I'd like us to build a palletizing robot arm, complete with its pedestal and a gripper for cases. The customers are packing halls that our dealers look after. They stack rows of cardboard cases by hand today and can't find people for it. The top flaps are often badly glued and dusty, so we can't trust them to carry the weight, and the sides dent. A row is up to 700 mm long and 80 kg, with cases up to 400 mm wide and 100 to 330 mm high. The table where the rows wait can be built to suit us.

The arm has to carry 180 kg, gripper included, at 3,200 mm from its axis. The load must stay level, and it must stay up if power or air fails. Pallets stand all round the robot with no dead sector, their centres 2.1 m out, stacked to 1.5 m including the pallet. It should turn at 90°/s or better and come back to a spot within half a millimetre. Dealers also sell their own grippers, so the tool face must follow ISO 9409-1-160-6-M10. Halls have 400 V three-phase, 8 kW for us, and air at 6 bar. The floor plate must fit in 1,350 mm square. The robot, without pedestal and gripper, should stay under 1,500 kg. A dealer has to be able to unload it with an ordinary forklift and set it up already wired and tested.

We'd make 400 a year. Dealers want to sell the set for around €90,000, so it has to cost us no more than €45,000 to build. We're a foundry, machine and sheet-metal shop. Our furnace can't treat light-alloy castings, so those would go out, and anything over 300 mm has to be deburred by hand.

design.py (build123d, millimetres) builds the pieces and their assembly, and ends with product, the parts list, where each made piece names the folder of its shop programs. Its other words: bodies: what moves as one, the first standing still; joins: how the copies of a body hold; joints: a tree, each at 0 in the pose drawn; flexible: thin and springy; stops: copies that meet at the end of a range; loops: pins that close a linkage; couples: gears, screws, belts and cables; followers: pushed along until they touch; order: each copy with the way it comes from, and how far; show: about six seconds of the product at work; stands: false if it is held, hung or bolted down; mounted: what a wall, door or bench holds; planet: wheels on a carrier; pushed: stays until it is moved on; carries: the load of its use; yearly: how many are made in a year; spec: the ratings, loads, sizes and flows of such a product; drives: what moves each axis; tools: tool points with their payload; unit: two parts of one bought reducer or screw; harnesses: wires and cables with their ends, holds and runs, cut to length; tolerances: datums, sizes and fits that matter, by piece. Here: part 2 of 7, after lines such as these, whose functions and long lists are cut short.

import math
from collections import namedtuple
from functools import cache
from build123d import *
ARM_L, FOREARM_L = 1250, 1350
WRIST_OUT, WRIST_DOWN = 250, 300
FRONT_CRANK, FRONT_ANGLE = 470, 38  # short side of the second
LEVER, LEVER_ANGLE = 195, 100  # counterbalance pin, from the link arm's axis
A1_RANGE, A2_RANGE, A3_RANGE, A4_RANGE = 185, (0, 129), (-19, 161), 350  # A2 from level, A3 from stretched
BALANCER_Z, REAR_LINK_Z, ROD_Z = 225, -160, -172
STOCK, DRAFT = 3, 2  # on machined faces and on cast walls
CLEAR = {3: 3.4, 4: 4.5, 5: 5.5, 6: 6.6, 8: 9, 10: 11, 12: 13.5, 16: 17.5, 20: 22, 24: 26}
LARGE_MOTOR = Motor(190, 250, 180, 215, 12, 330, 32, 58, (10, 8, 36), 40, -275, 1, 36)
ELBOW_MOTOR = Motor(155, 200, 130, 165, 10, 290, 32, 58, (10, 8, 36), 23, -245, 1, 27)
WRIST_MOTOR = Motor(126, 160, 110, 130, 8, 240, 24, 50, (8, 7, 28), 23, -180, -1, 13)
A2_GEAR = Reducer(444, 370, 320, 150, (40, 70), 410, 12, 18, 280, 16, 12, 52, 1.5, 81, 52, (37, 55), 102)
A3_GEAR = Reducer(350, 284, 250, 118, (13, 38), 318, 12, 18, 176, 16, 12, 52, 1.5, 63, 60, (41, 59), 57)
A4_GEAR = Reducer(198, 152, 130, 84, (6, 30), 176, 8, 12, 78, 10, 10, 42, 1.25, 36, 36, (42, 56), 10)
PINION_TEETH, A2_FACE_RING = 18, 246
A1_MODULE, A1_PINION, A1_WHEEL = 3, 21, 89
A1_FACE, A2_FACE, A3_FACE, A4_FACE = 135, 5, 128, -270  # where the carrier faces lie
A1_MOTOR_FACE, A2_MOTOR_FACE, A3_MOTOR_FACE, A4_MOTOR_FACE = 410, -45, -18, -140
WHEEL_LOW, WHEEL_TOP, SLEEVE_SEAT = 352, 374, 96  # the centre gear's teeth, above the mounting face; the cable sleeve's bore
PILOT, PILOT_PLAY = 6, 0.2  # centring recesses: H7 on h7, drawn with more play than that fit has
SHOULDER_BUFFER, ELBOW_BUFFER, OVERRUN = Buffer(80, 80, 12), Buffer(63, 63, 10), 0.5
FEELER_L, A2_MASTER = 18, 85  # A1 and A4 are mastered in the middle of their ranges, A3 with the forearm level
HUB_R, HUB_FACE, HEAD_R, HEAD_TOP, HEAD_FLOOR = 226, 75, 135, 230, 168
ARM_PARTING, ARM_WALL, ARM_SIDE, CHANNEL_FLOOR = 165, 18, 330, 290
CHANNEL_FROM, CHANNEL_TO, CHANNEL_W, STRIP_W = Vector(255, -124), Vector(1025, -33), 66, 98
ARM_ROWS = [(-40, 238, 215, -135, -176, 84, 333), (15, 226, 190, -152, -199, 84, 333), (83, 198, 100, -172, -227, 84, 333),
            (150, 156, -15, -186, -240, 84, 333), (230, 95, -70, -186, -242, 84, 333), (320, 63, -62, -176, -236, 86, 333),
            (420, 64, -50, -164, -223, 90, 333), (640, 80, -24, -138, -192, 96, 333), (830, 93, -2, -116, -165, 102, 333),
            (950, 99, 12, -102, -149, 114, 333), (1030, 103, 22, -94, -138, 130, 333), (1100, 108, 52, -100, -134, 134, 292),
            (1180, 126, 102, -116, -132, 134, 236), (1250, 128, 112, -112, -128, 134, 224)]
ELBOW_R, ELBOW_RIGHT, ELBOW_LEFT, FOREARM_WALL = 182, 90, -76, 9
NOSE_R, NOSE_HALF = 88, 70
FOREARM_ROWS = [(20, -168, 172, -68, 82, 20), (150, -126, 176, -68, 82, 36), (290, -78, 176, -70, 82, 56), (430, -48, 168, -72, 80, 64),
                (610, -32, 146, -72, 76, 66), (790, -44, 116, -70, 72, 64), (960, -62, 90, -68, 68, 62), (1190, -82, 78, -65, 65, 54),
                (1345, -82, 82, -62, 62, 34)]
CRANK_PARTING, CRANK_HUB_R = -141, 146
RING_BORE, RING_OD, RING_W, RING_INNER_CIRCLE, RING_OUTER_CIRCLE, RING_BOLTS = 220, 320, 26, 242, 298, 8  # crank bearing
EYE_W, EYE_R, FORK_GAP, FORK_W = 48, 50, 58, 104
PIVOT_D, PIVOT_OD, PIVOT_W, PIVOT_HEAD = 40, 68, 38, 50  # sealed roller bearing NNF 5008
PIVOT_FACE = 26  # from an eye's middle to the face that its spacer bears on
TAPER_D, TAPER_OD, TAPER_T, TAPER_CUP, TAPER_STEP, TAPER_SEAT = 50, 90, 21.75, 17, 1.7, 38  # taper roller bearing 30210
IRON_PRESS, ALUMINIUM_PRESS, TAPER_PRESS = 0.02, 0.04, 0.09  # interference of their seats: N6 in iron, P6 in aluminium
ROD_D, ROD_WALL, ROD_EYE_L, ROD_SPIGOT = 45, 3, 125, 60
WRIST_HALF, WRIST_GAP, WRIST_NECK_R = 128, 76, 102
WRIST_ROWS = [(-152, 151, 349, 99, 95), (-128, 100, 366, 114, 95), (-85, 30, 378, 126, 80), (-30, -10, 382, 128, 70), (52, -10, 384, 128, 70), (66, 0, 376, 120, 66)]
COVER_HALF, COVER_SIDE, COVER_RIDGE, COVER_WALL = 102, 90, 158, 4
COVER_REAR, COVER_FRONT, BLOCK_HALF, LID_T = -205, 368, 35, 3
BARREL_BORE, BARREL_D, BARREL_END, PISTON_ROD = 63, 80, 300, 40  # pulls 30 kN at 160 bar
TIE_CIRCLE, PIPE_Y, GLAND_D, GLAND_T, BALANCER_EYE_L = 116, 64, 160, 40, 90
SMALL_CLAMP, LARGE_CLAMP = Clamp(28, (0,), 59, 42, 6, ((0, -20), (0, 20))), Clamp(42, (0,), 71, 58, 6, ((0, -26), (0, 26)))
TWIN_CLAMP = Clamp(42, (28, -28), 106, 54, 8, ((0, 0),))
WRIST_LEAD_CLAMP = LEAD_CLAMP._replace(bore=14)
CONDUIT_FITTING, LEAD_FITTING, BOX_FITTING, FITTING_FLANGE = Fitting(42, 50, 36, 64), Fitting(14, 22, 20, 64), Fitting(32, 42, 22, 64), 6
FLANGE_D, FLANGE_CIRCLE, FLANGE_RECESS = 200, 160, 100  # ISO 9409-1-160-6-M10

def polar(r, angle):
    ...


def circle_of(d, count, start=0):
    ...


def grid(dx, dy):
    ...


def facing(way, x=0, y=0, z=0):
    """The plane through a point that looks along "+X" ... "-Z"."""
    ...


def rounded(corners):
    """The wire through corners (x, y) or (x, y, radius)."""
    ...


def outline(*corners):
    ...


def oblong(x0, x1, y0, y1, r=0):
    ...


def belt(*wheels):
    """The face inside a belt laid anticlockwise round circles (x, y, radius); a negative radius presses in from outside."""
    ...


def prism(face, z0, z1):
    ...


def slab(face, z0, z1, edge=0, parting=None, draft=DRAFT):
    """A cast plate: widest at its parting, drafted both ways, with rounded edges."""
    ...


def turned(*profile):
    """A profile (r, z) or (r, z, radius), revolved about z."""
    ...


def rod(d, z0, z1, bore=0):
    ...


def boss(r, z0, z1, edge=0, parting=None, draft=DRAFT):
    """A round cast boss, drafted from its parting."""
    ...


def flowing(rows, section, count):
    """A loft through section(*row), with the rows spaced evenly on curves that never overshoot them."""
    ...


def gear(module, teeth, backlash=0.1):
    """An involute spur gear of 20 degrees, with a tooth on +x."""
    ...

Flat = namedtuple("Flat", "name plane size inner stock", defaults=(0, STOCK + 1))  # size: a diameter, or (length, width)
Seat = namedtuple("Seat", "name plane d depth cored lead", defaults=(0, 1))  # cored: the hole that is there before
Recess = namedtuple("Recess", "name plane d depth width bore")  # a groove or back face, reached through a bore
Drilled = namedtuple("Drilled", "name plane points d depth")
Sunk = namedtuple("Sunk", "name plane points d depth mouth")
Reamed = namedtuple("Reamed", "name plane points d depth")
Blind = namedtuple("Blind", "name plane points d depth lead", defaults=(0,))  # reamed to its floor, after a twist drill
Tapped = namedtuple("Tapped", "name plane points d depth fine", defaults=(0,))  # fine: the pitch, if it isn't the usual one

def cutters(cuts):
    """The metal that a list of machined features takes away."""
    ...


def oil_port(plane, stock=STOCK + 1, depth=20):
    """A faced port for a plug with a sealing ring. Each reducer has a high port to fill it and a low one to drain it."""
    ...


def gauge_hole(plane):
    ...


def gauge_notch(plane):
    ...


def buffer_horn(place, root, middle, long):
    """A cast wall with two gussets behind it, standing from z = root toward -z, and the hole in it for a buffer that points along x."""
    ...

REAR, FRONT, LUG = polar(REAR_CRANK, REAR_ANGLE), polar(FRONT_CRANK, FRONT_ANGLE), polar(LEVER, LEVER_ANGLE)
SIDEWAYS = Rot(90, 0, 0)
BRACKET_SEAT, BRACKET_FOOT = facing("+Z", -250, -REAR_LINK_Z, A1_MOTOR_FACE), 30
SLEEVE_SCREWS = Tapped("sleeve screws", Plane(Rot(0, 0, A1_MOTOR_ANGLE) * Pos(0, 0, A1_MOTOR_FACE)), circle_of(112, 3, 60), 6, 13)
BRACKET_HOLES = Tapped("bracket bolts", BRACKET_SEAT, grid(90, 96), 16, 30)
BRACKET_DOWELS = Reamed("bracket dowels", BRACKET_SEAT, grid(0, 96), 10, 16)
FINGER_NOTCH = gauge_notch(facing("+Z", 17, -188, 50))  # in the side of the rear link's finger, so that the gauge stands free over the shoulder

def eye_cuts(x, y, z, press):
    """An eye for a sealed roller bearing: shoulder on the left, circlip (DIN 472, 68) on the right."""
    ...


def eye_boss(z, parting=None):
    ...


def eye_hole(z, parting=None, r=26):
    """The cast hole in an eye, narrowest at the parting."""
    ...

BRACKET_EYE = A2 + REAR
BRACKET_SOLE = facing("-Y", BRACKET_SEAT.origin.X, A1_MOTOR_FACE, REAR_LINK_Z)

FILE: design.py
BRACKET_CUTS = [*eye_cuts(BRACKET_EYE.X, BRACKET_EYE.Y, REAR_LINK_Z, IRON_PRESS),
                *[Flat("sole", facing(way, BRACKET_SEAT.origin.X, A1_MOTOR_FACE - 11, REAR_LINK_Z - side), (160, 22), 0, 74) for way, side in (("+Z", 1), ("-Z", -1))],
                Flat("sprue face", facing("+Z", BRACKET_SEAT.origin.X, A1_MOTOR_FACE + 15, REAR_LINK_Z + 66), (150, 60), 0, 8),
                Drilled("bolt holes", BRACKET_SOLE, BRACKET_HOLES.points, CLEAR[16], BRACKET_FOOT + 6),
                Reamed("dowel holes", BRACKET_SOLE, BRACKET_DOWELS.points, 10, BRACKET_FOOT + 6),
                *[Flat("bolt ledge", facing(way, BRACKET_SEAT.origin.X, A1_MOTOR_FACE + BRACKET_FOOT + 11, REAR_LINK_Z + side * 30), (160, 22), 0, 40)
                  for way, side in (("+Z", 1), ("-Z", -1))]]


@cache
def link_bracket_casting():
    x, y = BRACKET_EYE.X, BRACKET_EYE.Y
    with BuildPart() as bracket:
        add(slab(outline((-310, 420, 8), (-190, 420, 8), (-195, 740, 200), (-120, 860, 150), (x + 10, y - 75, 50), (x + 25, y + 10, 10), (x - 30, y + 15, 10), (x - 60, y - 58, 30),
                         (-195, 908, 130), (-290, 740, 300)), REAR_LINK_Z - 22, REAR_LINK_Z + 22, 6))
        web = outline((-288, 475, 15), (-212, 475, 15), (-215, 745, 200), (-150, 868, 9), (-190, 872, 40), (-270, 735, 280))
        add([slab(web, REAR_LINK_Z + 7, REAR_LINK_Z + 25, 5, REAR_LINK_Z + 25, 5), slab(web, REAR_LINK_Z - 25, REAR_LINK_Z - 7, 5, REAR_LINK_Z - 25, 5)], mode=Mode.SUBTRACT)
        with Locations((BRACKET_SEAT.origin.X, A1_MOTOR_FACE, REAR_LINK_Z)):
            add(slab(oblong(-68, 68, -4, BRACKET_FOOT + 5, 6), -67, 67, 3, None, 1.5))
        with Locations(BRACKET_EYE):
            add(eye_boss(REAR_LINK_Z))
            add(eye_hole(REAR_LINK_Z), mode=Mode.SUBTRACT)
    return bracket.part


def make_link_bracket():
    with BuildPart() as bracket:
        add(link_bracket_casting())
        add(cutters(BRACKET_CUTS), mode=Mode.SUBTRACT)
    return bracket.part


# ================================================================ link arm: x from the shoulder to the elbow, y to the rear
CHANNEL_L = round((CHANNEL_TO - CHANNEL_FROM).length)
CHANNEL = Plane((CHANNEL_FROM + CHANNEL_TO) / 2, CHANNEL_TO - CHANNEL_FROM, (0, 0, 1))
WINDOWS = [(x, 0) for x in (-270, 0, 270)]  # core openings in the channel's floor
LUG_R, LUG_FACE = 62, BALANCER_Z + 66
A2_CASE_HOLES = Tapped("case bolts", facing("-Z", z=HUB_FACE), circle_of(A2_GEAR.case_circle, A2_GEAR.case_bolts), A2_GEAR.case_bolt, 34)
A3_CARRIER_HOLES = Drilled("carrier bolts", facing("+Z", ARM_L, 0, HEAD_FLOOR), circle_of(A3_GEAR.circle, A3_GEAR.bolts), CLEAR[A3_GEAR.bolt], 50)
STRIP_HOLES = Tapped("strip screws", CHANNEL.offset(ARM_SIDE), grid(CHANNEL_L - 40, STRIP_W - 14) + grid((CHANNEL_L - 40) / 3, STRIP_W - 14), 5, 12)
LUG_HOLE = Tapped("pin screw", facing("+Z", LUG.X, LUG.Y, BALANCER_Z - 40), [(0, 0)], 12, 19)  # blind, with oil behind it
ARM_CLAMPS = [Tapped("conduit clamp", Plane(CHANNEL.location * Pos(x, 0, CHANNEL_FLOOR - 2)), TWIN_CLAMP.screws, 8, 19) for x in (-CHANNEL_L / 2 - 62, CHANNEL_L / 2 + 40)]
ARM_EARTH = Tapped("earth screw", Plane(CHANNEL.location * Pos(-CHANNEL_L / 2 + 36, 0, CHANNEL_FLOOR - 2)), [(0, 0)], 6, 18)
A2_OIL = oil_port(facing("+Z", -165, 30, 218), 10, 26)
A2_FILLER = Tapped("oil filler", Plane(Rot(0, 0, 50) * facing("+X", HUB_R + 0.5, 0, 140).location), [(0, 0)], 14, 36)
FOLD_PAD = Vector(430, -48)  # where the forearm's underside meets the arm's buffer as it folds
FOLD_HORN, FOLD_BUFFER = buffer_horn(Pos(ARM_L, 0) * Rot(0, 0, -A3_RANGE[1] - OVERRUN) * Pos(FOLD_PAD) * Rot(0, 0, 97) * Pos(-ELBOW_BUFFER.high, 0), 112, 22, 90)
LINK_ARM_CUTS = [
    Flat("hub flange", facing("-Z", z=HUB_FACE), 2 * HUB_R + 6, 340),
    Seat("A2 pilot", facing("-Z", z=HUB_FACE), A2_GEAR.body, 52, 356),
    A2_CASE_HOLES,
    Flat("head flange", facing("-Z", ARM_L, 0, A3_FACE - PILOT), 2 * HEAD_R + 6, 220),
    Seat("A3 pilot", facing("-Z", ARM_L, 0, A3_FACE - PILOT), A3_GEAR.carrier, PILOT, 74),
    Flat("seat of the carrier bolts", facing("+Z", ARM_L, 0, HEAD_FLOOR), 206, 146),
    A3_CARRIER_HOLES,
    Flat("strip seat", CHANNEL.offset(ARM_SIDE), (CHANNEL_L + 90, 150), 0, 6),
    STRIP_HOLES, *[Flat("clamp seat", clamp.plane, (44, 112)) for clamp in ARM_CLAMPS], *ARM_CLAMPS, *A2_OIL,
    Flat("earth face", ARM_EARTH.plane, 26), ARM_EARTH,
    Flat("lug face", facing("+Z", LUG.X, LUG.Y, LUG_FACE), 60),
    Seat("bore for the pin's head", facing("+Z", LUG.X, LUG.Y, LUG_FACE), PIVOT_HEAD, LUG_FACE - BALANCER_Z - FORK_GAP / 2),
    Flat("spacer seat", facing("+Z", LUG.X, LUG.Y, BALANCER_Z - PIVOT_FACE), PIVOT_HEAD),
    Seat("pin bore", facing("+Z", LUG.X, LUG.Y, BALANCER_Z - PIVOT_FACE), PIVOT_D, 40 - PIVOT_FACE, 0, 0),
    LUG_HOLE]


def arm_section(x, rear, rear_edge, front_edge, front, inner, side, wall=0):
    """A flat inner face, a crowned back, and a narrow side face; with a wall, the room inside."""
    rise = side - ARM_PARTING
    back_knee, front_knee = Vector(rear - 0.03 * rise - wall, ARM_PARTING + 0.36 * rise), Vector(front + 0.03 * rise + wall, ARM_PARTING + 0.58 * rise - wall)
    back_top, front_top = Vector(rear_edge - 1.8 * wall, side), Vector(front_edge + 1.8 * wall, side)
    if wall:
        top = min(side, CHANNEL_FLOOR) - wall
        back_top, front_top = [knee + (p - knee) * ((top - knee.Y) / (side - knee.Y)) for knee, p in ((back_knee, back_top), (front_knee, front_top))]
    r = (ARM_PARTING - inner) * 0.45 - wall * 0.7
    return Plane.YZ.offset(x) * rounded([(rear - 3 - wall, inner + wall, r), (rear - wall, ARM_PARTING), (back_knee.X, back_knee.Y, 0.5 * rise - wall), (back_top.X, back_top.Y, 6),
                                         (front_top.X, front_top.Y, 6), (front_knee.X, front_knee.Y, 0.3 * rise - wall), (front + wall, ARM_PARTING), (front + 3 + wall, inner + wall, r)])


def hub_body():
    return turned((0, HUB_FACE - STOCK), (HUB_R - 2, HUB_FACE - STOCK), (HUB_R + 1, ARM_PARTING), (HUB_R - 1, 205, 26), (110, 240, 200), (0, 240))


def rod_way(grow=0):
    """Where the counterbalance's rod sweeps over the hub as the arm lies down and presses its buffer in."""
    return belt(*[(x, y, 27 + grow) for x, y in ((-60, 173), (-200, 200), (-235, 42))])


def hub_room():
    room = turned((0, 30), (178, 30), (181, 118, 4), (190, 126, 4), (204, 150, 20), (202, 190, 16), (108, 220, 180), (0, 220))
    return room - Pos(LUG) * boss(92, 159, 260, 10) - Pos(polar(218, LEVER_ANGLE)) * boss(30, 146, 170, 4, 170) - slab(rod_way(18), 181, 260, 10, 260)


@cache
def link_arm_room():
    """The column's core, with the three necks that carry it."""
    with BuildPart() as room:
        add(flowing(ARM_ROWS[1:-1], lambda *row: arm_section(*row, ARM_WALL), 28))
        add([Pos(ARM_L, 0) * rod(2 * HEAD_R - 14, 100, 300), Pos(LUG) * rod(220, 60, 300)], mode=Mode.SUBTRACT)
        add(turned((0, 60), (HUB_R - 3, 60), (HUB_R - 3, 206, 26), (110, 239, 200), (0, 239)), mode=Mode.SUBTRACT)
        with Locations(*[CHANNEL.location * Pos(p) for p in WINDOWS]):
            add(slab(oblong(-55, 55, -22, 22, 20), CHANNEL_FLOOR - 25, ARM_SIDE + 30, 0, CHANNEL_FLOOR - 25))
    return room.part


def lug_gap():
    """The fork for the counterbalance's eye, with a pad left for the spacer."""
    gap = prism(belt((LUG.X - 30, LUG.Y - 8, 62), (LUG.X + 25, LUG.Y - 5, 60), (LUG.X + 55, LUG.Y + 60, 50), (LUG.X - 40, LUG.Y + 60, 50)), BALANCER_Z - 30, BALANCER_Z + 30)
    return gap - Pos(LUG) * boss(24, BALANCER_Z - 35, BALANCER_Z - PIVOT_FACE + STOCK, 0, BALANCER_Z - 35)


@cache
def link_arm_skin():
    with BuildPart() as arm:
        add(flowing(ARM_ROWS, arm_section, 34))
        half, edge = CHANNEL_L / 2, CHANNEL_W / 2 + 2
        add(CHANNEL.location * slab(oblong(-half - 80, half + 150, -edge, edge, 20), CHANNEL_FLOOR, 345, 6, 345), mode=Mode.SUBTRACT)  # cable channel
        add(ARM_CLAMPS[1].plane.location * slab(oblong(-40, 40, -66, 66, 16), 2.5, 57, 6, 57), mode=Mode.SUBTRACT)  # bay for the elbow's clamp
        add(CHANNEL.location * SIDEWAYS * prism(outline((-half + 2, 345), (-half - 30, CHANNEL_FLOOR + 0.5, 20), (-800, CHANNEL_FLOOR + 0.5), (-800, 345)), -500, 300), mode=Mode.SUBTRACT)
        add(SIDEWAYS * prism(outline((-30, 60), (-38, ARM_PARTING), (-22, 300), (-60, 300), (-60, 60)), -300, 300), mode=Mode.SUBTRACT)
        add(hub_body() - slab(rod_way(), BALANCER_Z - 25, 260, 12, 260))
        with Locations(*[CHANNEL.location * Pos(x, 64) for x in (-290, -150)]):
            add(boss(18, 285, ARM_SIDE - 5, 12, 285, 6))  # blisters beside the channel
        add(FOLD_HORN)
        with Locations(LUG):
            add(boss(LUG_R, 122, LUG_FACE + 2, 10, ARM_PARTING))
        add(slab(belt((LUG.X, LUG.Y, LUG_R - 3), (-204, -5, -175), (15, -20, 35), (20, 120, 30)), 200, CHANNEL_FLOOR, 8, 200))  # blends the lug into the side face
        with Locations((ARM_L, 0)):
            add(turned((0, A3_FACE - STOCK), (118, A3_FACE - STOCK), (119, A3_FACE - PILOT - STOCK), (HEAD_R - 1, A3_FACE - PILOT - STOCK),
                       (HEAD_R + 1, ARM_PARTING), (HEAD_R - 1, HEAD_TOP, 12), (0, HEAD_TOP)))
            add(boss(40, 100, 160, 6, 100), mode=Mode.SUBTRACT)
            add(turned((0, 202), (56, 202, 4), (58, 193, 2), (68, 192, 4), (70, HEAD_FLOOR + STOCK, 3), (106, HEAD_FLOOR + STOCK, 3), (114, 340), (0, 340)), mode=Mode.SUBTRACT)  # bolt well
    return arm.part


@cache
def link_arm_casting():
    with BuildPart() as arm:
        add(link_arm_skin())
        add(link_arm_room(), mode=Mode.SUBTRACT)
        add(hub_room(), mode=Mode.SUBTRACT)
        add(lug_gap(), mode=Mode.SUBTRACT)
    return arm.part


def make_link_arm():
    with BuildPart() as arm:
        add(link_arm_casting())
        add(cutters([*LINK_ARM_CUTS, A2_FILLER, FOLD_BUFFER]), mode=Mode.SUBTRACT)
    return arm.part


CARRIER_RING_T = 10
CARRIER_RING_HOLES = Drilled("carrier bolts", facing("+Z", z=CARRIER_RING_T), A3_CARRIER_HOLES.points, 17, CARRIER_RING_T + 2)


def carrier_ring_flat():
    """Spreads the elbow's bolts, 103 kN each, over the aluminium."""
    return Face(Wire.make_circle(A3_GEAR.circle / 2 + 14.5), [Wire.make_circle(A3_GEAR.circle / 2 - 14.5)])


def make_carrier_ring():
    with BuildPart() as piece:
        extrude(carrier_ring_flat(), CARRIER_RING_T, (0, 0, 1))
        add(cutters([CARRIER_RING_HOLES]), mode=Mode.SUBTRACT)
    return piece.part


A3_MOTOR_SEAT = facing("-Z", z=A3_MOTOR_FACE)
RING_FACE = ELBOW_LEFT + PILOT
A3_CASE_HOLES = Tapped("case bolts", facing("+Z", z=ELBOW_RIGHT), circle_of(A3_GEAR.case_circle, A3_GEAR.case_bolts), A3_GEAR.case_bolt, 28)
A3_MOTOR_HOLES = Tapped("motor screws", A3_MOTOR_SEAT, circle_of(ELBOW_MOTOR.circle, 4, 45), ELBOW_MOTOR.bolt, 16.5)  # blind, with oil behind them
RING_OUTER_HOLES = Tapped("crank bearing screws", facing("-Z", z=RING_FACE), circle_of(RING_OUTER_CIRCLE, RING_BOLTS, 180 / RING_BOLTS), 8, 18)
INLET = Tapped("conduit fitting", facing("+Z", 320, 92, 86), grid(CONDUIT_FITTING.pitch, 0), 6, 16)
OUTLET = Tapped("lead fitting", facing("+Y", 1222, 84), grid(LEAD_FITTING.pitch, 0), 6, 19)
A3_OIL = oil_port(facing("+Y", -10, ELBOW_R - 3, 26))
A3_DRAIN = Tapped("oil drain", facing("-Y", 0, 1 - ELBOW_R, 26), [(0, 0)], 14, 22)
A3_NOTCH_AT, NOTCH_PIN_H = polar(169, FRONT_ANGLE), 24
NOTCH_PIN_HOLE = Blind("notch pin", facing("-Z", A3_NOTCH_AT.X, A3_NOTCH_AT.Y, ELBOW_LEFT), [(0, 0)], 8, 16)
# The rising forearm's buffer meets the hollow edge of the crank's front horn, 18 degrees before the levelling links lie in line.
HORN_HOLLOW = (385, -30, -220)
RISE_HORN, RISE_BUFFER = buffer_horn(Rot(0, 0, A3_RANGE[0] - OVERRUN) * Pos(*HORN_HOLLOW[:2]) * Rot(0, 0, 120) * Pos(-HORN_HOLLOW[2] - ELBOW_BUFFER.high - 1, 0), -2, -124, 58)
RISE_PAD = Pos(325, -10, -12) * Rot(0, 0, 12)  # x along the axis of the beam's rounded edge, on which the horn stands
FOREARM_CLAMPS = [Tapped("conduit clamp", Plane(Pos(at) * Rot(0, 0, a)), LARGE_CLAMP.screws, 6, 19) for at, a in (((540, 96, 84), -14), ((1090, 6, 72), -9))]
FOREARM_CUTS = [
    Flat("reducer flange", facing("+Z", z=ELBOW_RIGHT), 2 * ELBOW_R + 4, 260),
    Seat("reducer pilot", facing("+Z", z=ELBOW_RIGHT), A3_GEAR.body, 50, 272),
    A3_CASE_HOLES,
    Flat("left face", facing("-Z", z=ELBOW_LEFT), 2 * ELBOW_R + 4, 210),
    Seat("crank bearing seat", facing("-Z", z=ELBOW_LEFT), RING_OD, PILOT, 216),
    Seat("relief under the inner ring", facing("-Z", z=RING_FACE), 276, 2, 216, 0),
    Flat("motor seat", A3_MOTOR_SEAT, 204, 110),
    Seat("motor pilot", A3_MOTOR_SEAT, ELBOW_MOTOR.pilot, 27, 120),
    A3_MOTOR_HOLES, RING_OUTER_HOLES, Flat("inlet face", INLET.plane, 94, 0, 11), INLET, Flat("outlet face", OUTLET.plane, (92, 64)), OUTLET, *A3_OIL, A3_DRAIN,
    *[Flat("clamp seat", clamp.plane, (42, 84), 0, stock) for clamp, stock in zip(FOREARM_CLAMPS, (11, STOCK + 1))], *FOREARM_CLAMPS, RISE_BUFFER, NOTCH_PIN_HOLE,
    *[cut for plane in (facing("+Z", FOREARM_L, 0, NOSE_HALF), facing("-Z", FOREARM_L, 0, -NOSE_HALF))
      for cut in (Flat("nose face", plane, 150, 60), Seat("taper bearing seat", plane, TAPER_OD - TAPER_PRESS, NOSE_HALF - TAPER_SEAT, 78))]]


def forearm_section(x, low, high, left, right, r, wall=0):
    low, high, left, right, r = low + wall, high - wall, left + wall, right - wall, r - wall
    return Plane.YZ.offset(x) * rounded([(low, 0), (low + 3, left, r), (high - 3, left, r), (high, 0), (high - 3, right, r), (low + 3, right, r)])


def elbow_rooms():
    """The wells for the reducer and for the motor, either side of the motor's wall."""
    return turned((0, 130), (136, 130), (138, 54, 4), (170, 44, 10), (170, 5, 10), (100, 5), (92, 7), (61, 7), (61, A3_MOTOR_FACE - STOCK),
                  (170, A3_MOTOR_FACE - STOCK, 8), (170, -44, 8), (112, -50, 4), (110, -120), (0, -120)) - [port.plane.location * rod(24, -17, 0) for port in (A3_OIL[1], A3_DRAIN)]


@cache
def forearm_room():
    with BuildPart() as room:
        add(flowing(FOREARM_ROWS, lambda *row: forearm_section(*row, FOREARM_WALL), 20))
        add([rod(2 * ELBOW_R - 2, -100, 100), Pos(FOREARM_L, 0) * rod(170, -100, 100), prism(oblong(0, 120, -200, 200), -100, 100)], mode=Mode.SUBTRACT)
        add(Plane.YZ * prism(oblong(-42, 42, -56, -23, 10), 100, 200))  # cable way to the motor well
        add(Pos(FOLD_PAD) * Rot(0, 0, 7) * prism(outline((-90, 0), (90, 0), (40, 15), (-40, 15)), -100, 100), mode=Mode.SUBTRACT)  # thicker where the buffer strikes
        add([RISE_PAD * Rot(a, 0, 0) * boss(120, -60, -40, 0, -60, 65) for a in (0, -45)], mode=Mode.SUBTRACT)  # and twice as thick under the horn
        add([INLET.plane.location * boss(20, -30, 30, 0, -30), OUTLET.plane.location * rod(42, -30, 40)])  # both let the motors' plugs through
    return room.part


@cache
def forearm_skin():
    with BuildPart() as forearm:
        add(flowing(FOREARM_ROWS, forearm_section, 20))
        add(turned((0, ELBOW_LEFT - STOCK), (ELBOW_R - 5, ELBOW_LEFT - STOCK, 8), (ELBOW_R - 3, -14), (ELBOW_R + 1, -10), (ELBOW_R + 2, 0), (ELBOW_R + 1, 10), (ELBOW_R - 1, 14),
                   (ELBOW_R - 3, ELBOW_RIGHT + STOCK, 5), (0, ELBOW_RIGHT + STOCK)))
        add([INLET.plane.location * boss(44, -40, STOCK, 3, -40), Pos(OUTLET.plane.origin) * slab(oblong(-42, 42, -22, STOCK, 5), -28, 28, 3)])
        add([clamp.plane.location * slab(oblong(-16, 16, -37, 37, 8), -34, STOCK, 2, -34) for clamp in FOREARM_CLAMPS])
        proud = flowing(FOREARM_ROWS, lambda *row: forearm_section(*row, -2.5), 20)
        add([proud & Pos(clamp.plane.origin.X, 0) * prism(oblong(-6, 6, -200, 200), -100, 100) for clamp in FOREARM_CLAMPS])  # a collar at each clamp
        add(RISE_HORN)
        with Locations((FOREARM_L, 0)):
            add(turned((0, -NOSE_HALF - STOCK), (66, -NOSE_HALF - STOCK), (NOSE_R - 2, -62, 12), (NOSE_R, 0), (NOSE_R - 2, 62, 12), (66, NOSE_HALF + STOCK), (0, NOSE_HALF + STOCK)))
    return forearm.part


def nose_room():
    return Pos(FOREARM_L, 0) * turned((0, -110), (38, -110), (40, -28, 3), (74, -28, 12), (74, 28, 12), (40, 28, 3), (38, 110), (0, 110))


@cache
def forearm_casting():
    with BuildPart() as forearm:
        add(forearm_skin())
        add([forearm_room(), elbow_rooms(), nose_room()], mode=Mode.SUBTRACT)
    return forearm.part


def make_forearm():
    with BuildPart() as forearm:
        add(forearm_casting())
        add(cutters(FOREARM_CUTS), mode=Mode.SUBTRACT)
    return forearm.part


# ================================================================ levelling linkage
CRANK_FACE, CRANK_BACK = RING_FACE - RING_W, -150
HORN_LEFT, HORN_RIGHT = ROD_Z + PIVOT_FACE, ROD_Z + PIVOT_FACE + 44
RING_INNER_HOLES = Drilled("bearing screws", facing("-Z", z=CRANK_BACK), circle_of(RING_INNER_CIRCLE, RING_BOLTS), CLEAR[8], 62)


def pin_cuts(x, y):
    """The seat of an overhung rod pin, and the face for its cap."""
    left, right = facing("-Z", x, y, HORN_LEFT), facing("+Z", x, y, HORN_RIGHT)
    return [Flat("spacer face", left, 2 * EYE_R + 8), Seat("pin bore", left, PIVOT_D, HORN_RIGHT - HORN_LEFT + STOCK + 0.5), Flat("cap face", right, 2 * EYE_R + 8)]


A3_GAUGE = gauge_hole(NOTCH_PIN_HOLE.plane.offset(NOTCH_PIN_H + FEELER_L + 1))
MOTOR_WAY = 208  # machined, with broken edges, as the motor's leads pass through it
CRANK_CUTS = [Seat("mouth of the bore", facing("-Z", z=CRANK_BACK), MOTOR_WAY, 2, MOTOR_WAY - 2),
              Seat("well for the cartridge", facing("-Z", A3_NOTCH_AT.X, A3_NOTCH_AT.Y, HORN_LEFT + 1), 32, A3_GAUGE.plane.origin.Z - HORN_LEFT - 1, 0, 0), A3_GAUGE,
              Flat("bearing face", facing("+Z", z=CRANK_FACE), 280, RING_BORE - 0.04, 8),
              Flat("spigot end", facing("+Z", z=CRANK_FACE + 4), 240, 190),
              Seat("bore round the motor", facing("+Z", z=CRANK_FACE + 4), MOTOR_WAY, CRANK_FACE - CRANK_BACK + 8, 198, 0.5),
              Flat("screw seat", facing("-Z", z=CRANK_BACK), 262, 196),
              RING_INNER_HOLES, *eye_cuts(REAR.X, REAR.Y, REAR_LINK_Z, ALUMINIUM_PRESS), *pin_cuts(FRONT.X, FRONT.Y),
              Drilled("lashing hole", facing("+Z", z=REAR_LINK_Z + 24), [(-303, 214)], 16, 50),
              Drilled("lashing hole", facing("+Z", z=HORN_RIGHT), [(285, 260)], 16, 46)]


@cache
def crank_casting():
    with BuildPart() as crank:
        add(slab(belt((0, 0, CRANK_HUB_R), (20, 175, 40), (-110, 715, -500), (REAR.X, REAR.Y - 6, 42), (-470, -140, -318)), REAR_LINK_Z - 22, REAR_LINK_Z + 23, 6, CRANK_PARTING))
        add(slab(belt((0, 0, CRANK_HUB_R - 4), HORN_HOLLOW, (FRONT.X + 36, FRONT.Y - 26, 26), (FRONT.X + 30, FRONT.Y + 36, 26), (-60, 810, -600), (-40, 170, 36)),
                 HORN_LEFT + 1, HORN_RIGHT - 1, 8, CRANK_PARTING))
        add(turned((0, CRANK_PARTING), (134, CRANK_PARTING), (132, CRANK_FACE + STOCK), (114, CRANK_FACE + STOCK), (113, CRANK_FACE + 7), (0, CRANK_FACE + 7)))
        add(turned((0, -200), (134, -200), (132, CRANK_BACK - STOCK, 3), (100, CRANK_BACK - STOCK), (99, CRANK_PARTING), (101, -80), (0, -80)), mode=Mode.SUBTRACT)
        with Locations((-160, 132)):
            add(boss(70, REAR_LINK_Z - 6, REAR_LINK_Z + 26, 8, REAR_LINK_Z + 26, 6), mode=Mode.SUBTRACT)  # round pocket
        add(slab(belt((22, 172, 22), (-52, 160, 22)), REAR_LINK_Z - 26, CRANK_PARTING - 4, 6, REAR_LINK_Z - 26, 3), mode=Mode.SUBTRACT)
        with Locations(REAR):
            add(eye_boss(REAR_LINK_Z, CRANK_PARTING))
            add(eye_hole(REAR_LINK_Z, CRANK_PARTING), mode=Mode.SUBTRACT)
        with Locations(FRONT):
            add(boss(42, HORN_LEFT - STOCK, HORN_RIGHT + STOCK, 2, CRANK_PARTING))
    return crank.part


def make_crank():
    with BuildPart() as crank:
        add(crank_casting())
        add(cutters(CRANK_CUTS), mode=Mode.SUBTRACT)
    return crank.part


REAR_LINK_CUTS = [cut for x in (0, ARM_L) for cut in (
    Flat("fork face", facing("-Z", x, 0, -FORK_W / 2), 112), Seat("bore for the pin's head", facing("-Z", x, 0, -FORK_W / 2), PIVOT_HEAD, FORK_W / 2 + PIVOT_FACE),
    Seat("pin bore", facing("-Z", x, 0, PIVOT_FACE), PIVOT_D, FORK_W / 2 - PIVOT_FACE + 0.5, 0, 0), Flat("cap face", facing("+Z", x, 0, FORK_W / 2), 112))]


def fork_gaps():
    """The slots in both ends of the bowed link, each with a pad left for the spacer."""
    ends = [outline((-85, -85, 20), (62, -85, 20), (75, 0, 20), (140, 120, 20), (140, 160, 20), (-85, 160, 20)),
            outline((ARM_L + 85, -85, 20), (ARM_L + 85, 130, 20), (ARM_L - 75, 130, 20), (ARM_L - 165, 10, 20), (ARM_L - 165, -85, 20))]
    return [slab(end, -FORK_GAP / 2, FORK_GAP / 2, 4) - Pos(x, 0) * boss(24, PIVOT_FACE - STOCK, 35, 0, 35) for x, end in zip((0, ARM_L), ends)]


@cache
def rear_link_skin():
    mid = ARM_L / 2
    with BuildPart() as link:
        add(slab(outline((-15, 40, 12), (10, -48, 12), (120, 16, 200), (mid, 216, 1130), (ARM_L - 10, -30, 12), (ARM_L + 12, 38, 12), (mid - 15, 322, 1050)), -46, 46, 8))
        groove = outline((130, 88, 9), (140, 44, 9), (mid, 231, 1130), (ARM_L - 180, 56, 9), (ARM_L - 165, 101, 9), (mid - 15, 307, 1030))
        add([slab(groove, 14, 48, 5, 48, 5), slab(groove, -48, -14, 5, -48, 5)], mode=Mode.SUBTRACT)
        add(slab(outline((-40, 0, 10), (-30, -70, 60), (2, -140, 100), (4, -203, 12), (30, -203, 12), (30, -110, 120), (75, -20, 10)), 30, 50, 6, 36))  # mastering finger
        add(slab(belt((17, -150, 5), (12, -40, 10)), 45, FORK_W / 2, 3, 45))  # and its rib
        with Locations((0, 0), (ARM_L, 0)):
            add(boss(54, -FORK_W / 2 - STOCK, FORK_W / 2 + STOCK, 8))
    return link.part


def make_rear_link():
    with BuildPart() as link:
        add(rear_link_skin())
        add(fork_gaps(), mode=Mode.SUBTRACT)
        add(cutters([*REAR_LINK_CUTS, FINGER_NOTCH]), mode=Mode.SUBTRACT)
    return link.part


ROD_PIN_X = ROD_EYE_L + ROD_SPIGOT / 2
ROD_EYE_CUTS = [*eye_cuts(0, 0, 0, ALUMINIUM_PRESS), Flat("spigot end", facing("+X", ROD_EYE_L + ROD_SPIGOT), 56),
                Flat("spigot", facing("+X", ROD_EYE_L), 56, ROD_D - 2 * ROD_WALL - 0.2, ROD_SPIGOT),
                Drilled("cross pin", facing("+Z", ROD_PIN_X, 0, ROD_D / 2), [(0, 0)], 8, ROD_D)]


@cache
def rod_eye_casting():
    with BuildPart() as eye:
        add(eye_boss(0))
        add(Rot(0, 90, 0) * Rot(0, 0, 90) * turned((0, 30), (20, 30), (21, 52, 10), (25, 68, 15), (25, ROD_EYE_L + 2), (22, ROD_EYE_L + 5),
                                                  (21.5, ROD_EYE_L + ROD_SPIGOT + 2), (0, ROD_EYE_L + ROD_SPIGOT + STOCK)))
        add(eye_hole(0), mode=Mode.SUBTRACT)
    return eye.part


@cache
def make_rod_eye():
    with BuildPart() as eye:
        add(rod_eye_casting())
        add(cutters(ROD_EYE_CUTS), mode=Mode.SUBTRACT)
    return eye.part


ROD_TUBE_HOLES = Drilled("cross pins", facing("+Z", z=ROD_D / 2), [(ROD_PIN_X, 0), (FOREARM_L - ROD_PIN_X, 0)], 8, ROD_D + 1)


def make_rod_tube():
    with BuildPart() as tube:
        with BuildSketch(Plane.YZ.offset(ROD_EYE_L)):
            Circle(ROD_D / 2)
            Circle(ROD_D / 2 - ROD_WALL, mode=Mode.SUBTRACT)
        extrude(amount=FOREARM_L - 2 * ROD_EYE_L)
        add(cutters([ROD_TUBE_HOLES]), mode=Mode.SUBTRACT)
    return tube.part


# ================================================================ wrist housing
A4_FLANGE = A4_FACE + A4_GEAR.flange[1]
A4_SEAT = facing("-Y", WRIST_OUT, A4_FLANGE)
A4_WALL_T = 28

A4_WALL = facing("-Y", WRIST_OUT, A4_MOTOR_FACE - A4_WALL_T)
UPRIGHT = Pos(WRIST_OUT, 0) * Rot(-90, 0, 0)  # z up the A4 axis
WRIST_CHEEK = WRIST_HALF + 4
A4_CASE_HOLES = Tapped("case bolts", A4_SEAT, circle_of(A4_GEAR.case_circle, A4_GEAR.case_bolts), A4_GEAR.case_bolt, 20)
A4_MOTOR_HOLES = Tapped("motor screws", facing("+Y", WRIST_OUT, A4_MOTOR_FACE), circle_of(WRIST_MOTOR.circle, 4, 45), WRIST_MOTOR.bolt, 17)  # blind, with oil behind them
WRIST_FRONT = 386
WRIST_CLAMP, LOOP_CLAMP = [Tapped("conduit clamp", Plane((WRIST_FRONT, y, 0), (0, slope, 1), (1, 0, 0)), clamp.screws, 6, 16)
                           for y, slope, clamp in ((0, 0, LARGE_CLAMP), (-112, -1, SMALL_CLAMP))]
A4_OIL = oil_port(facing("+X", WRIST_OUT + WRIST_NECK_R - 2, -184))
LEAD_POSTS, LEAD_POST_L = Tapped("lead clamp posts", Plane(Pos(280, 192, -118) * Rot(0, 0, -45)), WRIST_LEAD_CLAMP.screws, 6, 14), 80  # in the horn, over the motor
HOLDER_T, A4_NOTCH_Z = 8, 17
HOLDER_HOLES = Tapped("gauge holder", facing("-Z", WRIST_OUT, -222, HOLDER_T - FLANGE_D / 2 - FEELER_L - 1), grid(24, 0), 6, 14)
NECK_CUTS = [
    Flat("reducer flange", A4_SEAT, 212, 130), Seat("reducer pilot", A4_SEAT, A4_GEAR.body, 40, 142),
    Seat("motor pilot", A4_WALL, WRIST_MOTOR.pilot, A4_WALL_T + 5, 100, 0), Recess("motor seat", A4_WALL, 166, A4_WALL_T, 5, WRIST_MOTOR.pilot),
    A4_CASE_HOLES]
WRIST_CUTS = [
    Flat("left cheek", facing("-Z", z=HORN_LEFT), 110),
    Seat("bore for the pin's head", facing("-Z", z=HORN_LEFT), 60, 74, 40),
    Flat("right cheek", facing("+Z", z=WRIST_CHEEK), 110),
    Seat("pin bore", facing("+Z", z=WRIST_CHEEK), TAPER_D, 64, 40),
    Recess("spacer face", facing("+Z", z=WRIST_CHEEK), 70, WRIST_CHEEK - WRIST_GAP + 2, 5, TAPER_D),
    Flat("gauge holder seat", HOLDER_HOLES.plane, (56, 40)), Flat("post seat", LEAD_POSTS.plane, 48),
    *pin_cuts(FRONT.X, FRONT.Y), Flat("oil port face", facing("+Z", A4_OIL[0].plane.origin.X + 11, A4_OIL[0].plane.origin.Y, -12), (22, 46), 0, 36),
    *[Flat("clamp seat", facing(way, WRIST_FRONT + 11, -52, -side), (22, 212), 0, 24) for way, side in (("+Z", 1), ("-Z", -1))]]
WRIST_JIG_HOLES = [A4_MOTOR_HOLES, WRIST_CLAMP, LOOP_CLAMP, A4_OIL[1], HOLDER_HOLES, LEAD_POSTS]


def wrist_section(y, rear, front, half, r):
    return Plane.XZ.offset(-y) * rounded([(rear, 0), (rear + 3, -half, r), (front - 3, -half, r), (front, 0), (front - 3, half, r), (rear + 3, half, r)])


@cache
def wrist_room():
    """The fork for the forearm, the motor's well and the reducer's."""
    with BuildPart() as room:
        add(prism(outline((-140, -140), (30, -102, 60), (100, -60, 50), (130, -40), (200, -40), (200, 110), (-140, 110)), -WRIST_GAP, WRIST_GAP))
        add(boss(33, WRIST_GAP - 5, 90, 0, 90), mode=Mode.SUBTRACT)
        add(UPRIGHT * slab(oblong(-150, 114, -110, 110, 60), -92, 110, 20, 110, 0.5))
        add(UPRIGHT * turned((0, -280), (72, -280), (72, -210, 3), (88, -202, 6), (88, A4_MOTOR_FACE - A4_WALL_T, 8), (51, A4_MOTOR_FACE - A4_WALL_T), (51, A4_MOTOR_FACE + STOCK),
                             (94, A4_MOTOR_FACE + STOCK, 8), (106, -85), (0, -85)))
        add(rod(42, -180, 170))
    return room.part


@cache
def wrist_skin():
    x, y = FRONT.X, FRONT.Y
    with BuildPart() as wrist:
        add(flowing(WRIST_ROWS, wrist_section, 16))
        add(UPRIGHT * turned((0, A4_FLANGE - STOCK), (WRIST_NECK_R, A4_FLANGE - STOCK), (WRIST_NECK_R, -135), (0, -135)))
        add(UPRIGHT * turned((0, -159), (WRIST_NECK_R - 4, -159), (WRIST_NECK_R + 10, -156, 4), (WRIST_NECK_R + 10, -144, 4), (WRIST_NECK_R - 4, -138), (0, -138)))  # collar
        window = outline((112, 22, 16), (104, -30, 20), (150, -72, 30), (345, -72, 16), (345, 22, 16))
        add([slab(window, 0, 140, 0, 140), slab(window, -140, 0, 0, -140)], mode=Mode.SUBTRACT)  # leaves the guard rail round the motor
        add(slab(outline((-86, -88, 82), (70, -88, 60), (100, 36, 12), (335, 36, 10), (340, 205, 60), (x + 42, y - 40, 50), (x + 42, y + 52, 46), (x - 110, y + 42, 260),
                         (-86, 42, 82)), HORN_LEFT + 1, HORN_RIGHT - 1, 8))  # horn
        add(slab(outline((70, 85, 10), (312, 85, 14), (318, 290, 30), (195, 232, 200)), HORN_LEFT + 14, HORN_RIGHT + 2, 6, HORN_RIGHT + 2, 5), mode=Mode.SUBTRACT)
        add(slab(oblong(-10, 125, -66, 72, 30), HORN_LEFT - 2, -112, 8, HORN_LEFT - 2, 5), mode=Mode.SUBTRACT)
        add(slab(oblong(340, WRIST_FRONT + STOCK, -146, 42, 6), -21, 21, 3))  # pad for the conduit clamps
        add(LEAD_POSTS.plane.location * boss(22, -18, STOCK, 2, -18))
        add(HOLDER_HOLES.plane.location * slab(oblong(-23, 23, -14, 14, 5), -16, STOCK, 2, -16))
        add(boss(62, 0, WRIST_CHEEK + STOCK, 10, 0))
        add(boss(56, HORN_LEFT - STOCK, 0, 3, 0))
        with Locations(FRONT):
            add(boss(40, HORN_LEFT - STOCK, HORN_RIGHT + STOCK, 2))
    return wrist.part


def make_wrist_housing():
    with BuildPart() as wrist:
        add(wrist_skin())
        add(wrist_room(), mode=Mode.SUBTRACT)
        add(cutters(NECK_CUTS + WRIST_CUTS + WRIST_JIG_HOLES), mode=Mode.SUBTRACT)
    return wrist.part


HOLDER_L = WRIST_DOWN + HOLDER_HOLES.plane.origin.Y - A4_NOTCH_Z
A4_GAUGE = gauge_hole(facing("+Z", 0, HOLDER_L, HOLDER_T))
HOLDER_CUTS = [Sunk("screw holes", facing("+Z", z=HOLDER_T), HOLDER_HOLES.points, CLEAR[6], HOLDER_T + 2, 13.5), A4_GAUGE]


def gauge_holder_flat():
    return outline((-23, -12, 4), (23, -12, 4), (23, 14, 10), (13, HOLDER_L + 13, 8), (-13, HOLDER_L + 13, 8), (-23, 14, 10))


def make_gauge_holder():
    with BuildPart() as holder:
        extrude(gauge_holder_flat(), HOLDER_T, (0, 0, 1))
        add(cutters(HOLDER_CUTS), mode=Mode.SUBTRACT)
    return holder.part


# ================================================================ turned pieces
# outside and inside run (diameter, z) from the low end up; a groove is (root diameter, from, to)
Turning = namedtuple("Turning", "outside inside grooves", defaults=((), ()))


def lathe_work(work):
    inside = work.inside or [(0, work.outside[0][1]), (0, work.outside[-1][1])]
    with BuildPart() as piece:
        with BuildSketch(Plane.XZ):
            add(outline(*[(p[0] / 2, *p[1:]) for p in [*work.outside, *inside[::-1]]]))
        revolve(axis=Axis.Z)
        for root, z0, z1 in work.grooves:
            add(rod(300, z0, z1, root), mode=Mode.SUBTRACT)
    return piece.part


SLEEVE_HOLES = Drilled("screw holes", facing("+Z", z=6), SLEEVE_SCREWS.points, CLEAR[6], 8)
SLEEVE_STEP = WHEEL_TOP + 0.1 - A1_MOTOR_FACE  # this shoulder holds the centre gear's bearing down
SLEEVE_D, SLEEVE_LOW, SLEEVE_LEAD = 89.92, -278, 9  # its seal is led on over a cone of 15 degrees
CABLE_SLEEVE = Turning([(85, SLEEVE_LOW), (SLEEVE_D, SLEEVE_LOW + SLEEVE_LEAD), (SLEEVE_D, SLEEVE_STEP), (SLEEVE_SEAT - 1, SLEEVE_STEP), (SLEEVE_SEAT - 0.04, SLEEVE_STEP + 0.5),
                        (SLEEVE_SEAT - 0.04, 0), (130, 0), (130, 5), (128, 6)], [(83, SLEEVE_LOW), (80, SLEEVE_LOW + 4), (80, 1), (90, 6)])
NOTCH_PIN = Turning([(7, -14), (8.04, -13), (8.04, 0), (12, 0), (12, NOTCH_PIN_H - 1), (8, NOTCH_PIN_H)])
PIN_NOTCH = gauge_notch(facing("+Z", z=NOTCH_PIN_H))


def make_notch_pin():
    with BuildPart() as pin:
        add(lathe_work(NOTCH_PIN))
        add(cutters([PIN_NOTCH]), mode=Mode.SUBTRACT)
    return pin.part


def make_cable_sleeve():
    with BuildPart() as sleeve:
        add(lathe_work(CABLE_SLEEVE))
        add(cutters([SLEEVE_HOLES]), mode=Mode.SUBTRACT)
    return sleeve.part


def link_pin(head, seat, tip):
    """A hollow pivot pin, measured from the middle of its bearing; the screw's head bears at seat."""
    d, big, shoulder = PIVOT_D - 0.02, PIVOT_HEAD - 0.03, -PIVOT_W / 2
    return Turning([(big - 2, head), (big, head + 1), (big, shoulder - 0.5), (big - 1, shoulder), (d, shoulder), (d, tip - 1), (d - 2, tip)],
                   [(20, head), (20, seat), (CLEAR[12], seat), (CLEAR[12], tip)])


CAP_SPIGOT = 12
FORK_PIN = link_pin(-FORK_W / 2, -34, FORK_W / 2 - CAP_SPIGOT - 1)
ROD_PIN = link_pin(-30, -16, HORN_RIGHT - ROD_Z - CAP_SPIGOT - 1)
CONE_BACK = TAPER_SEAT + TAPER_T
WRIST_PIN_TIP = WRIST_CHEEK - CAP_SPIGOT - 1
WRIST_PIN = Turning([(58, HORN_LEFT), (59.97, HORN_LEFT + 1), (59.97, -CONE_BACK - 1), (59, -CONE_BACK), (TAPER_D - 0.02, -CONE_BACK), (TAPER_D - 0.02, WRIST_PIN_TIP - 1),
                     (TAPER_D - 2, WRIST_PIN_TIP)])
WRIST_PIN_HOLE = Tapped("preload screw", facing("+Z", z=WRIST_PIN_TIP), [(0, 0)], 16, 32)


def spacer(bore, d, z0, z1):
    return Turning([(d - 1, z0), (d, z0 + 0.5), (d, z1 - 0.5), (d - 1, z1)], [(bore + 1.2, z0), (bore + 0.2, z0 + 0.5), (bore + 0.2, z1)])


def cap(spigot, d, high):
    """A domed cap that bears on z = 0."""
    return [(spigot - 2, -CAP_SPIGOT), (spigot - 0.2, 1 - CAP_SPIGOT), (spigot - 0.2, 0), (d, 0), (d, high - 0.09 * d, 4), (0.4 * d, high)]


PIVOT_SPACER, WRIST_SPACER = spacer(PIVOT_D, 49, PIVOT_W / 2, PIVOT_FACE), spacer(TAPER_D, 59.97, CONE_BACK, WRIST_GAP - 2)
CONE_FRONT, SHIM_T = TAPER_SEAT + TAPER_STEP, 1  # the shim is picked from the measured stack, for 0 to 0.05 of preload on the taper pair
CONE_SPACER = spacer(TAPER_D, 58, SHIM_T - CONE_FRONT, CONE_FRONT)
PIVOT_CAP, PIVOT_NUT = Turning(cap(PIVOT_D, 84, 17)), Turning(cap(PIVOT_D, 54, 17))
WRIST_CAP = Turning(cap(TAPER_D, 90, 17), [(CLEAR[16], -CAP_SPIGOT), (CLEAR[16], 1), (26, 1), (26, 17)])
CAP_HOLE = Tapped("pin screw", facing("-Z", z=-CAP_SPIGOT), [(0, 0)], 12, 19)
SPANNER_HOLES = Blind("pin spanner", facing("+Z", z=17), grid(0, 30), 5, 7)


@cache
def make_fork_pin():
    return lathe_work(FORK_PIN)


@cache
def make_rod_pin():
    return lathe_work(ROD_PIN)


def make_wrist_pin():
    with BuildPart() as pin:
        add(lathe_work(WRIST_PIN))
        add(cutters([WRIST_PIN_HOLE]), mode=Mode.SUBTRACT)
    return pin.part


@cache
def make_pivot_spacer():
    return lathe_work(PIVOT_SPACER)


def make_wrist_spacer():
    return lathe_work(WRIST_SPACER)


def make_cone_spacer():
    return lathe_work(CONE_SPACER)


def tapped_cap(work, *more):
    with BuildPart() as piece:
        add(lathe_work(work))
        add(cutters([CAP_HOLE, *more]), mode=Mode.SUBTRACT)
    return piece.part


@cache
def make_pivot_cap():
    return tapped_cap(PIVOT_CAP)


def make_pivot_nut():
    return tapped_cap(PIVOT_NUT, SPANNER_HOLES)


def make_wrist_cap():
    return lathe_work(WRIST_CAP)


Pinion = namedtuple("Pinion", "blank module teeth face motor keyway seat")  # face: from and to; seat: its distance from the motor's flange


def sleeve_pinion(motor, module, hub, bore_l, hub_l, neck, face, screw):
    tip = module * (PINION_TEETH + 2)
    blank = Turning([(hub - 2, 0), (hub, 1), (hub, hub_l - 3), (hub - 6, hub_l), (neck, hub_l, 2), (neck, face[0] - 4), (tip, face[0]), (tip, face[1] - 1), (tip - 2, face[1])],
                    [(motor.shaft + 1, 0), (motor.shaft, 0.5), (motor.shaft, bore_l), (CLEAR[screw], bore_l), (CLEAR[screw], face[1])])
    return Pinion(blank, module, PINION_TEETH, (face[0] - 4, face[1]), motor, bore_l - 3.5, motor.shaft_l - bore_l)


ARM_PINION = sleeve_pinion(LARGE_MOTOR, A2_GEAR.module, 46, 45, 51, 22, (69, 92), 12)
WRIST_PINION = sleeve_pinion(WRIST_MOTOR, A4_GEAR.module, 36, 35, 40, 17, (58, 75), 8)
A1_TIP = A1_MODULE * (A1_PINION + 2)
TURRET_PINION = Pinion(Turning([(46, 0), (48, 1), (48, 29), (A1_TIP - 2, 29), (A1_TIP, 30), (A1_TIP, 53), (A1_TIP - 2, 54)], [(33, 0), (32, 0.5), (32, 54)]),
                       A1_MODULE, A1_PINION, (29, 54), LARGE_MOTOR, 54, 5)
KEY_PROUD = 3.3  # DIN 6885 hub keyway


def pinion(p):
    with BuildPart() as piece:
        add(lathe_work(p.blank))
        with BuildSketch(Plane.XY.offset(p.face[0])):
            Circle(p.module * p.teeth)
            add(gear(p.module, p.teeth), mode=Mode.SUBTRACT)
        extrude(amount=p.face[1] - p.face[0], mode=Mode.SUBTRACT)
        with BuildSketch():
            Rectangle(p.motor.shaft / 2 + KEY_PROUD, p.motor.key[0], align=(Align.MIN, Align.CENTER))
        extrude(amount=p.keyway, mode=Mode.SUBTRACT)
    return piece.part


def make_turret_pinion():
    return pinion(TURRET_PINION)


@cache
def make_arm_pinion():
    return pinion(ARM_PINION)


def make_wrist_pinion():
    return pinion(WRIST_PINION)


PINION_WASHER = Turning([(43, 0), (44, 0.5), (44, 3.5), (43, 4)], [(CLEAR[12], 0), (CLEAR[12], 4)])


def make_pinion_washer():
    return lathe_work(PINION_WASHER)


FLANGE_T = WRIST_DOWN + A4_FACE
TOOL_FLANGE = Turning([(FLANGE_D - 4, 0), (FLANGE_D, 2), (FLANGE_D, FLANGE_T + 3), (FLANGE_D - 2, FLANGE_T + 4)],
                      [(FLANGE_RECESS + 2, 0), (FLANGE_RECESS, 1), (FLANGE_RECESS, 8), (40, 8), (40, FLANGE_T), (A4_GEAR.carrier, FLANGE_T),
                       (A4_GEAR.carrier, FLANGE_T + 3.5), (A4_GEAR.carrier + 1, FLANGE_T + 4)])
FLANGE_BOLT_HOLES = Drilled("carrier bolts", facing("-Z", z=19), circle_of(A4_GEAR.circle, A4_GEAR.bolts), CLEAR[A4_GEAR.bolt], 13)
FLANGE_THREADS = Tapped("tool screws", facing("-Z"), circle_of(FLANGE_CIRCLE, 6, 30), 10, 22)
FLANGE_DOWEL = Reamed("tool dowel", facing("-Z"), [(FLANGE_CIRCLE / 2, 0)], 10, 12)
FLANGE_NOTCH = gauge_notch(facing("+Y", 0, FLANGE_D / 2, A4_NOTCH_Z))  # a quarter turn from the dowel, so that mastering clocks the tool
TOOL_FLANGE_CUTS = [*[Seat("counterbore", facing("-Z", x, y, 8), 18, 11, 0, 0) for x, y in FLANGE_BOLT_HOLES.points], FLANGE_BOLT_HOLES, FLANGE_THREADS, FLANGE_DOWEL]


def make_tool_flange():
    with BuildPart() as flange:
        add(lathe_work(TOOL_FLANGE))
        add(cutters([*TOOL_FLANGE_CUTS, FLANGE_NOTCH]), mode=Mode.SUBTRACT)
    return flange.part


# ================================================================ counterbalance: z along the rod from the trunnions, y up
BLOCK_W, BARREL_SEAT, PIPE_D, PIPE_WALL, PIPE_SEAT = COVER_HALF + 4, 54, 16, 3, 14
COVER_TIES, CYLINDER_TIES, PIPES = grid(2 * COVER_HALF - 10, 2 * COVER_SIDE - 4), circle_of(TIE_CIRCLE, 4, 45), grid(0, 2 * PIPE_Y)
BLOCK_FRONT, BLOCK_BACK = facing("+Z", z=BLOCK_HALF), facing("-Z", z=-BLOCK_HALF)
BLOCK_SIDES = [facing("-X", -BLOCK_W), facing("+X", BLOCK_W)]
ACCUMULATOR_PORTS = Tapped("accumulator ports", BLOCK_BACK, PIPES, 14, 16)
BLOCK_CUTS = [Seat("barrel seat", BLOCK_FRONT, BARREL_D, BARREL_SEAT), Tapped("tie rods", BLOCK_FRONT, CYLINDER_TIES, 12, 34),
              Drilled("oil ways", BLOCK_FRONT, PIPES, 8, 54), Drilled("breather", BLOCK_BACK, [(0, 0)], 8, 2 * BLOCK_HALF - BARREL_SEAT + 2),
              *[Drilled("cover ties", plane, COVER_TIES, 7, BLOCK_HALF + 1) for plane in (BLOCK_FRONT, BLOCK_BACK)],
              ACCUMULATOR_PORTS, *[Seat("trunnion bush seat", plane, 44, 32, 0, 0.5) for plane in BLOCK_SIDES]]
BREATHER_PORT = Tapped("breather filter", BLOCK_BACK, [(0, 0)], 10, 10, 1)
BLOCK_JIG_HOLES = [Blind("pipe seats", BLOCK_FRONT, PIPES, PIPE_D, PIPE_SEAT, 1), BREATHER_PORT]


def facets(grow, r):
    """The corners of the six-sided cover."""
    half, side, ridge = COVER_HALF + grow, COVER_SIDE + 0.55 * grow, COVER_RIDGE + 1.2 * grow
    return [(half, -side, r), (half, side, r), (0, ridge, 4 * r + grow), (-half, side, r), (-half, -side, r), (0, -ridge, 4 * r + grow)]


def block_outline():
    return outline(*facets(BLOCK_W - COVER_HALF, 9))


def make_trunnion_block():
    with BuildPart() as block:
        extrude(block_outline(), BLOCK_HALF, both=True)
        add(cutters(BLOCK_CUTS + BLOCK_JIG_HOLES), mode=Mode.SUBTRACT)
    return block.part


def cover_section():
    """The extruded section of the cover, with a bead for a tie rod at four corners."""
    with BuildSketch() as section:
        add(outline(*facets(0, 9)))
        add(outline(*facets(-COVER_WALL, 9)), mode=Mode.SUBTRACT)
        with Locations(*COVER_TIES):
            Circle(8)
            Circle(3.5, mode=Mode.SUBTRACT)
    return section.face()


def make_front_cover():
    with BuildPart() as cover:
        extrude(cover_section(), COVER_FRONT - BLOCK_HALF, (0, 0, 1))
    return cover.part


def make_rear_cover():
    with BuildPart() as cover:
        extrude(cover_section(), -COVER_REAR - BLOCK_HALF, (0, 0, 1))
    return cover.part


def pierced(face, *holes):
    """A flat outline with round holes: (diameter, places), ..."""
    with BuildSketch() as flat:
        add(face)
        for d, places in holes:
            with Locations(*places):
                Circle(d / 2, mode=Mode.SUBTRACT)
    return flat.face()


def plate(face, thickness):
    with BuildPart() as piece:
        extrude(face, thickness, (0, 0, 1))
    return piece.part


def rear_lid_flat():
    return pierced(outline(*facets(3, 8)), (CLEAR[6], COVER_TIES))


def front_lid_flat():
    return pierced(rear_lid_flat(), (60, [(0, 0)]), (44, PIPES))  # the gauge and the filling coupling look through it


def make_rear_lid():
    return plate(rear_lid_flat(), LID_T)


def make_front_lid():
    return plate(front_lid_flat(), LID_T)


BARREL_START, GLAND_END = BLOCK_HALF - BARREL_SEAT, BARREL_END + GLAND_T
ROD_SEAL_BACK, ROD_BUSH_Z, WIPER_Z, GLAND_NOSE = GLAND_END - 6, GLAND_END - 3, GLAND_END + 18, GLAND_END + 26  # the oil presses the rod seal against its shoulder
BARREL = Turning([(BARREL_D - 2, BARREL_START), (BARREL_D - 0.05, BARREL_START + 1), (BARREL_D - 0.05, BARREL_END - 1), (BARREL_D - 2, BARREL_END)],
                 [(BARREL_BORE, BARREL_START), (BARREL_BORE, BARREL_END - 3), (BARREL_BORE + 2, BARREL_END)])
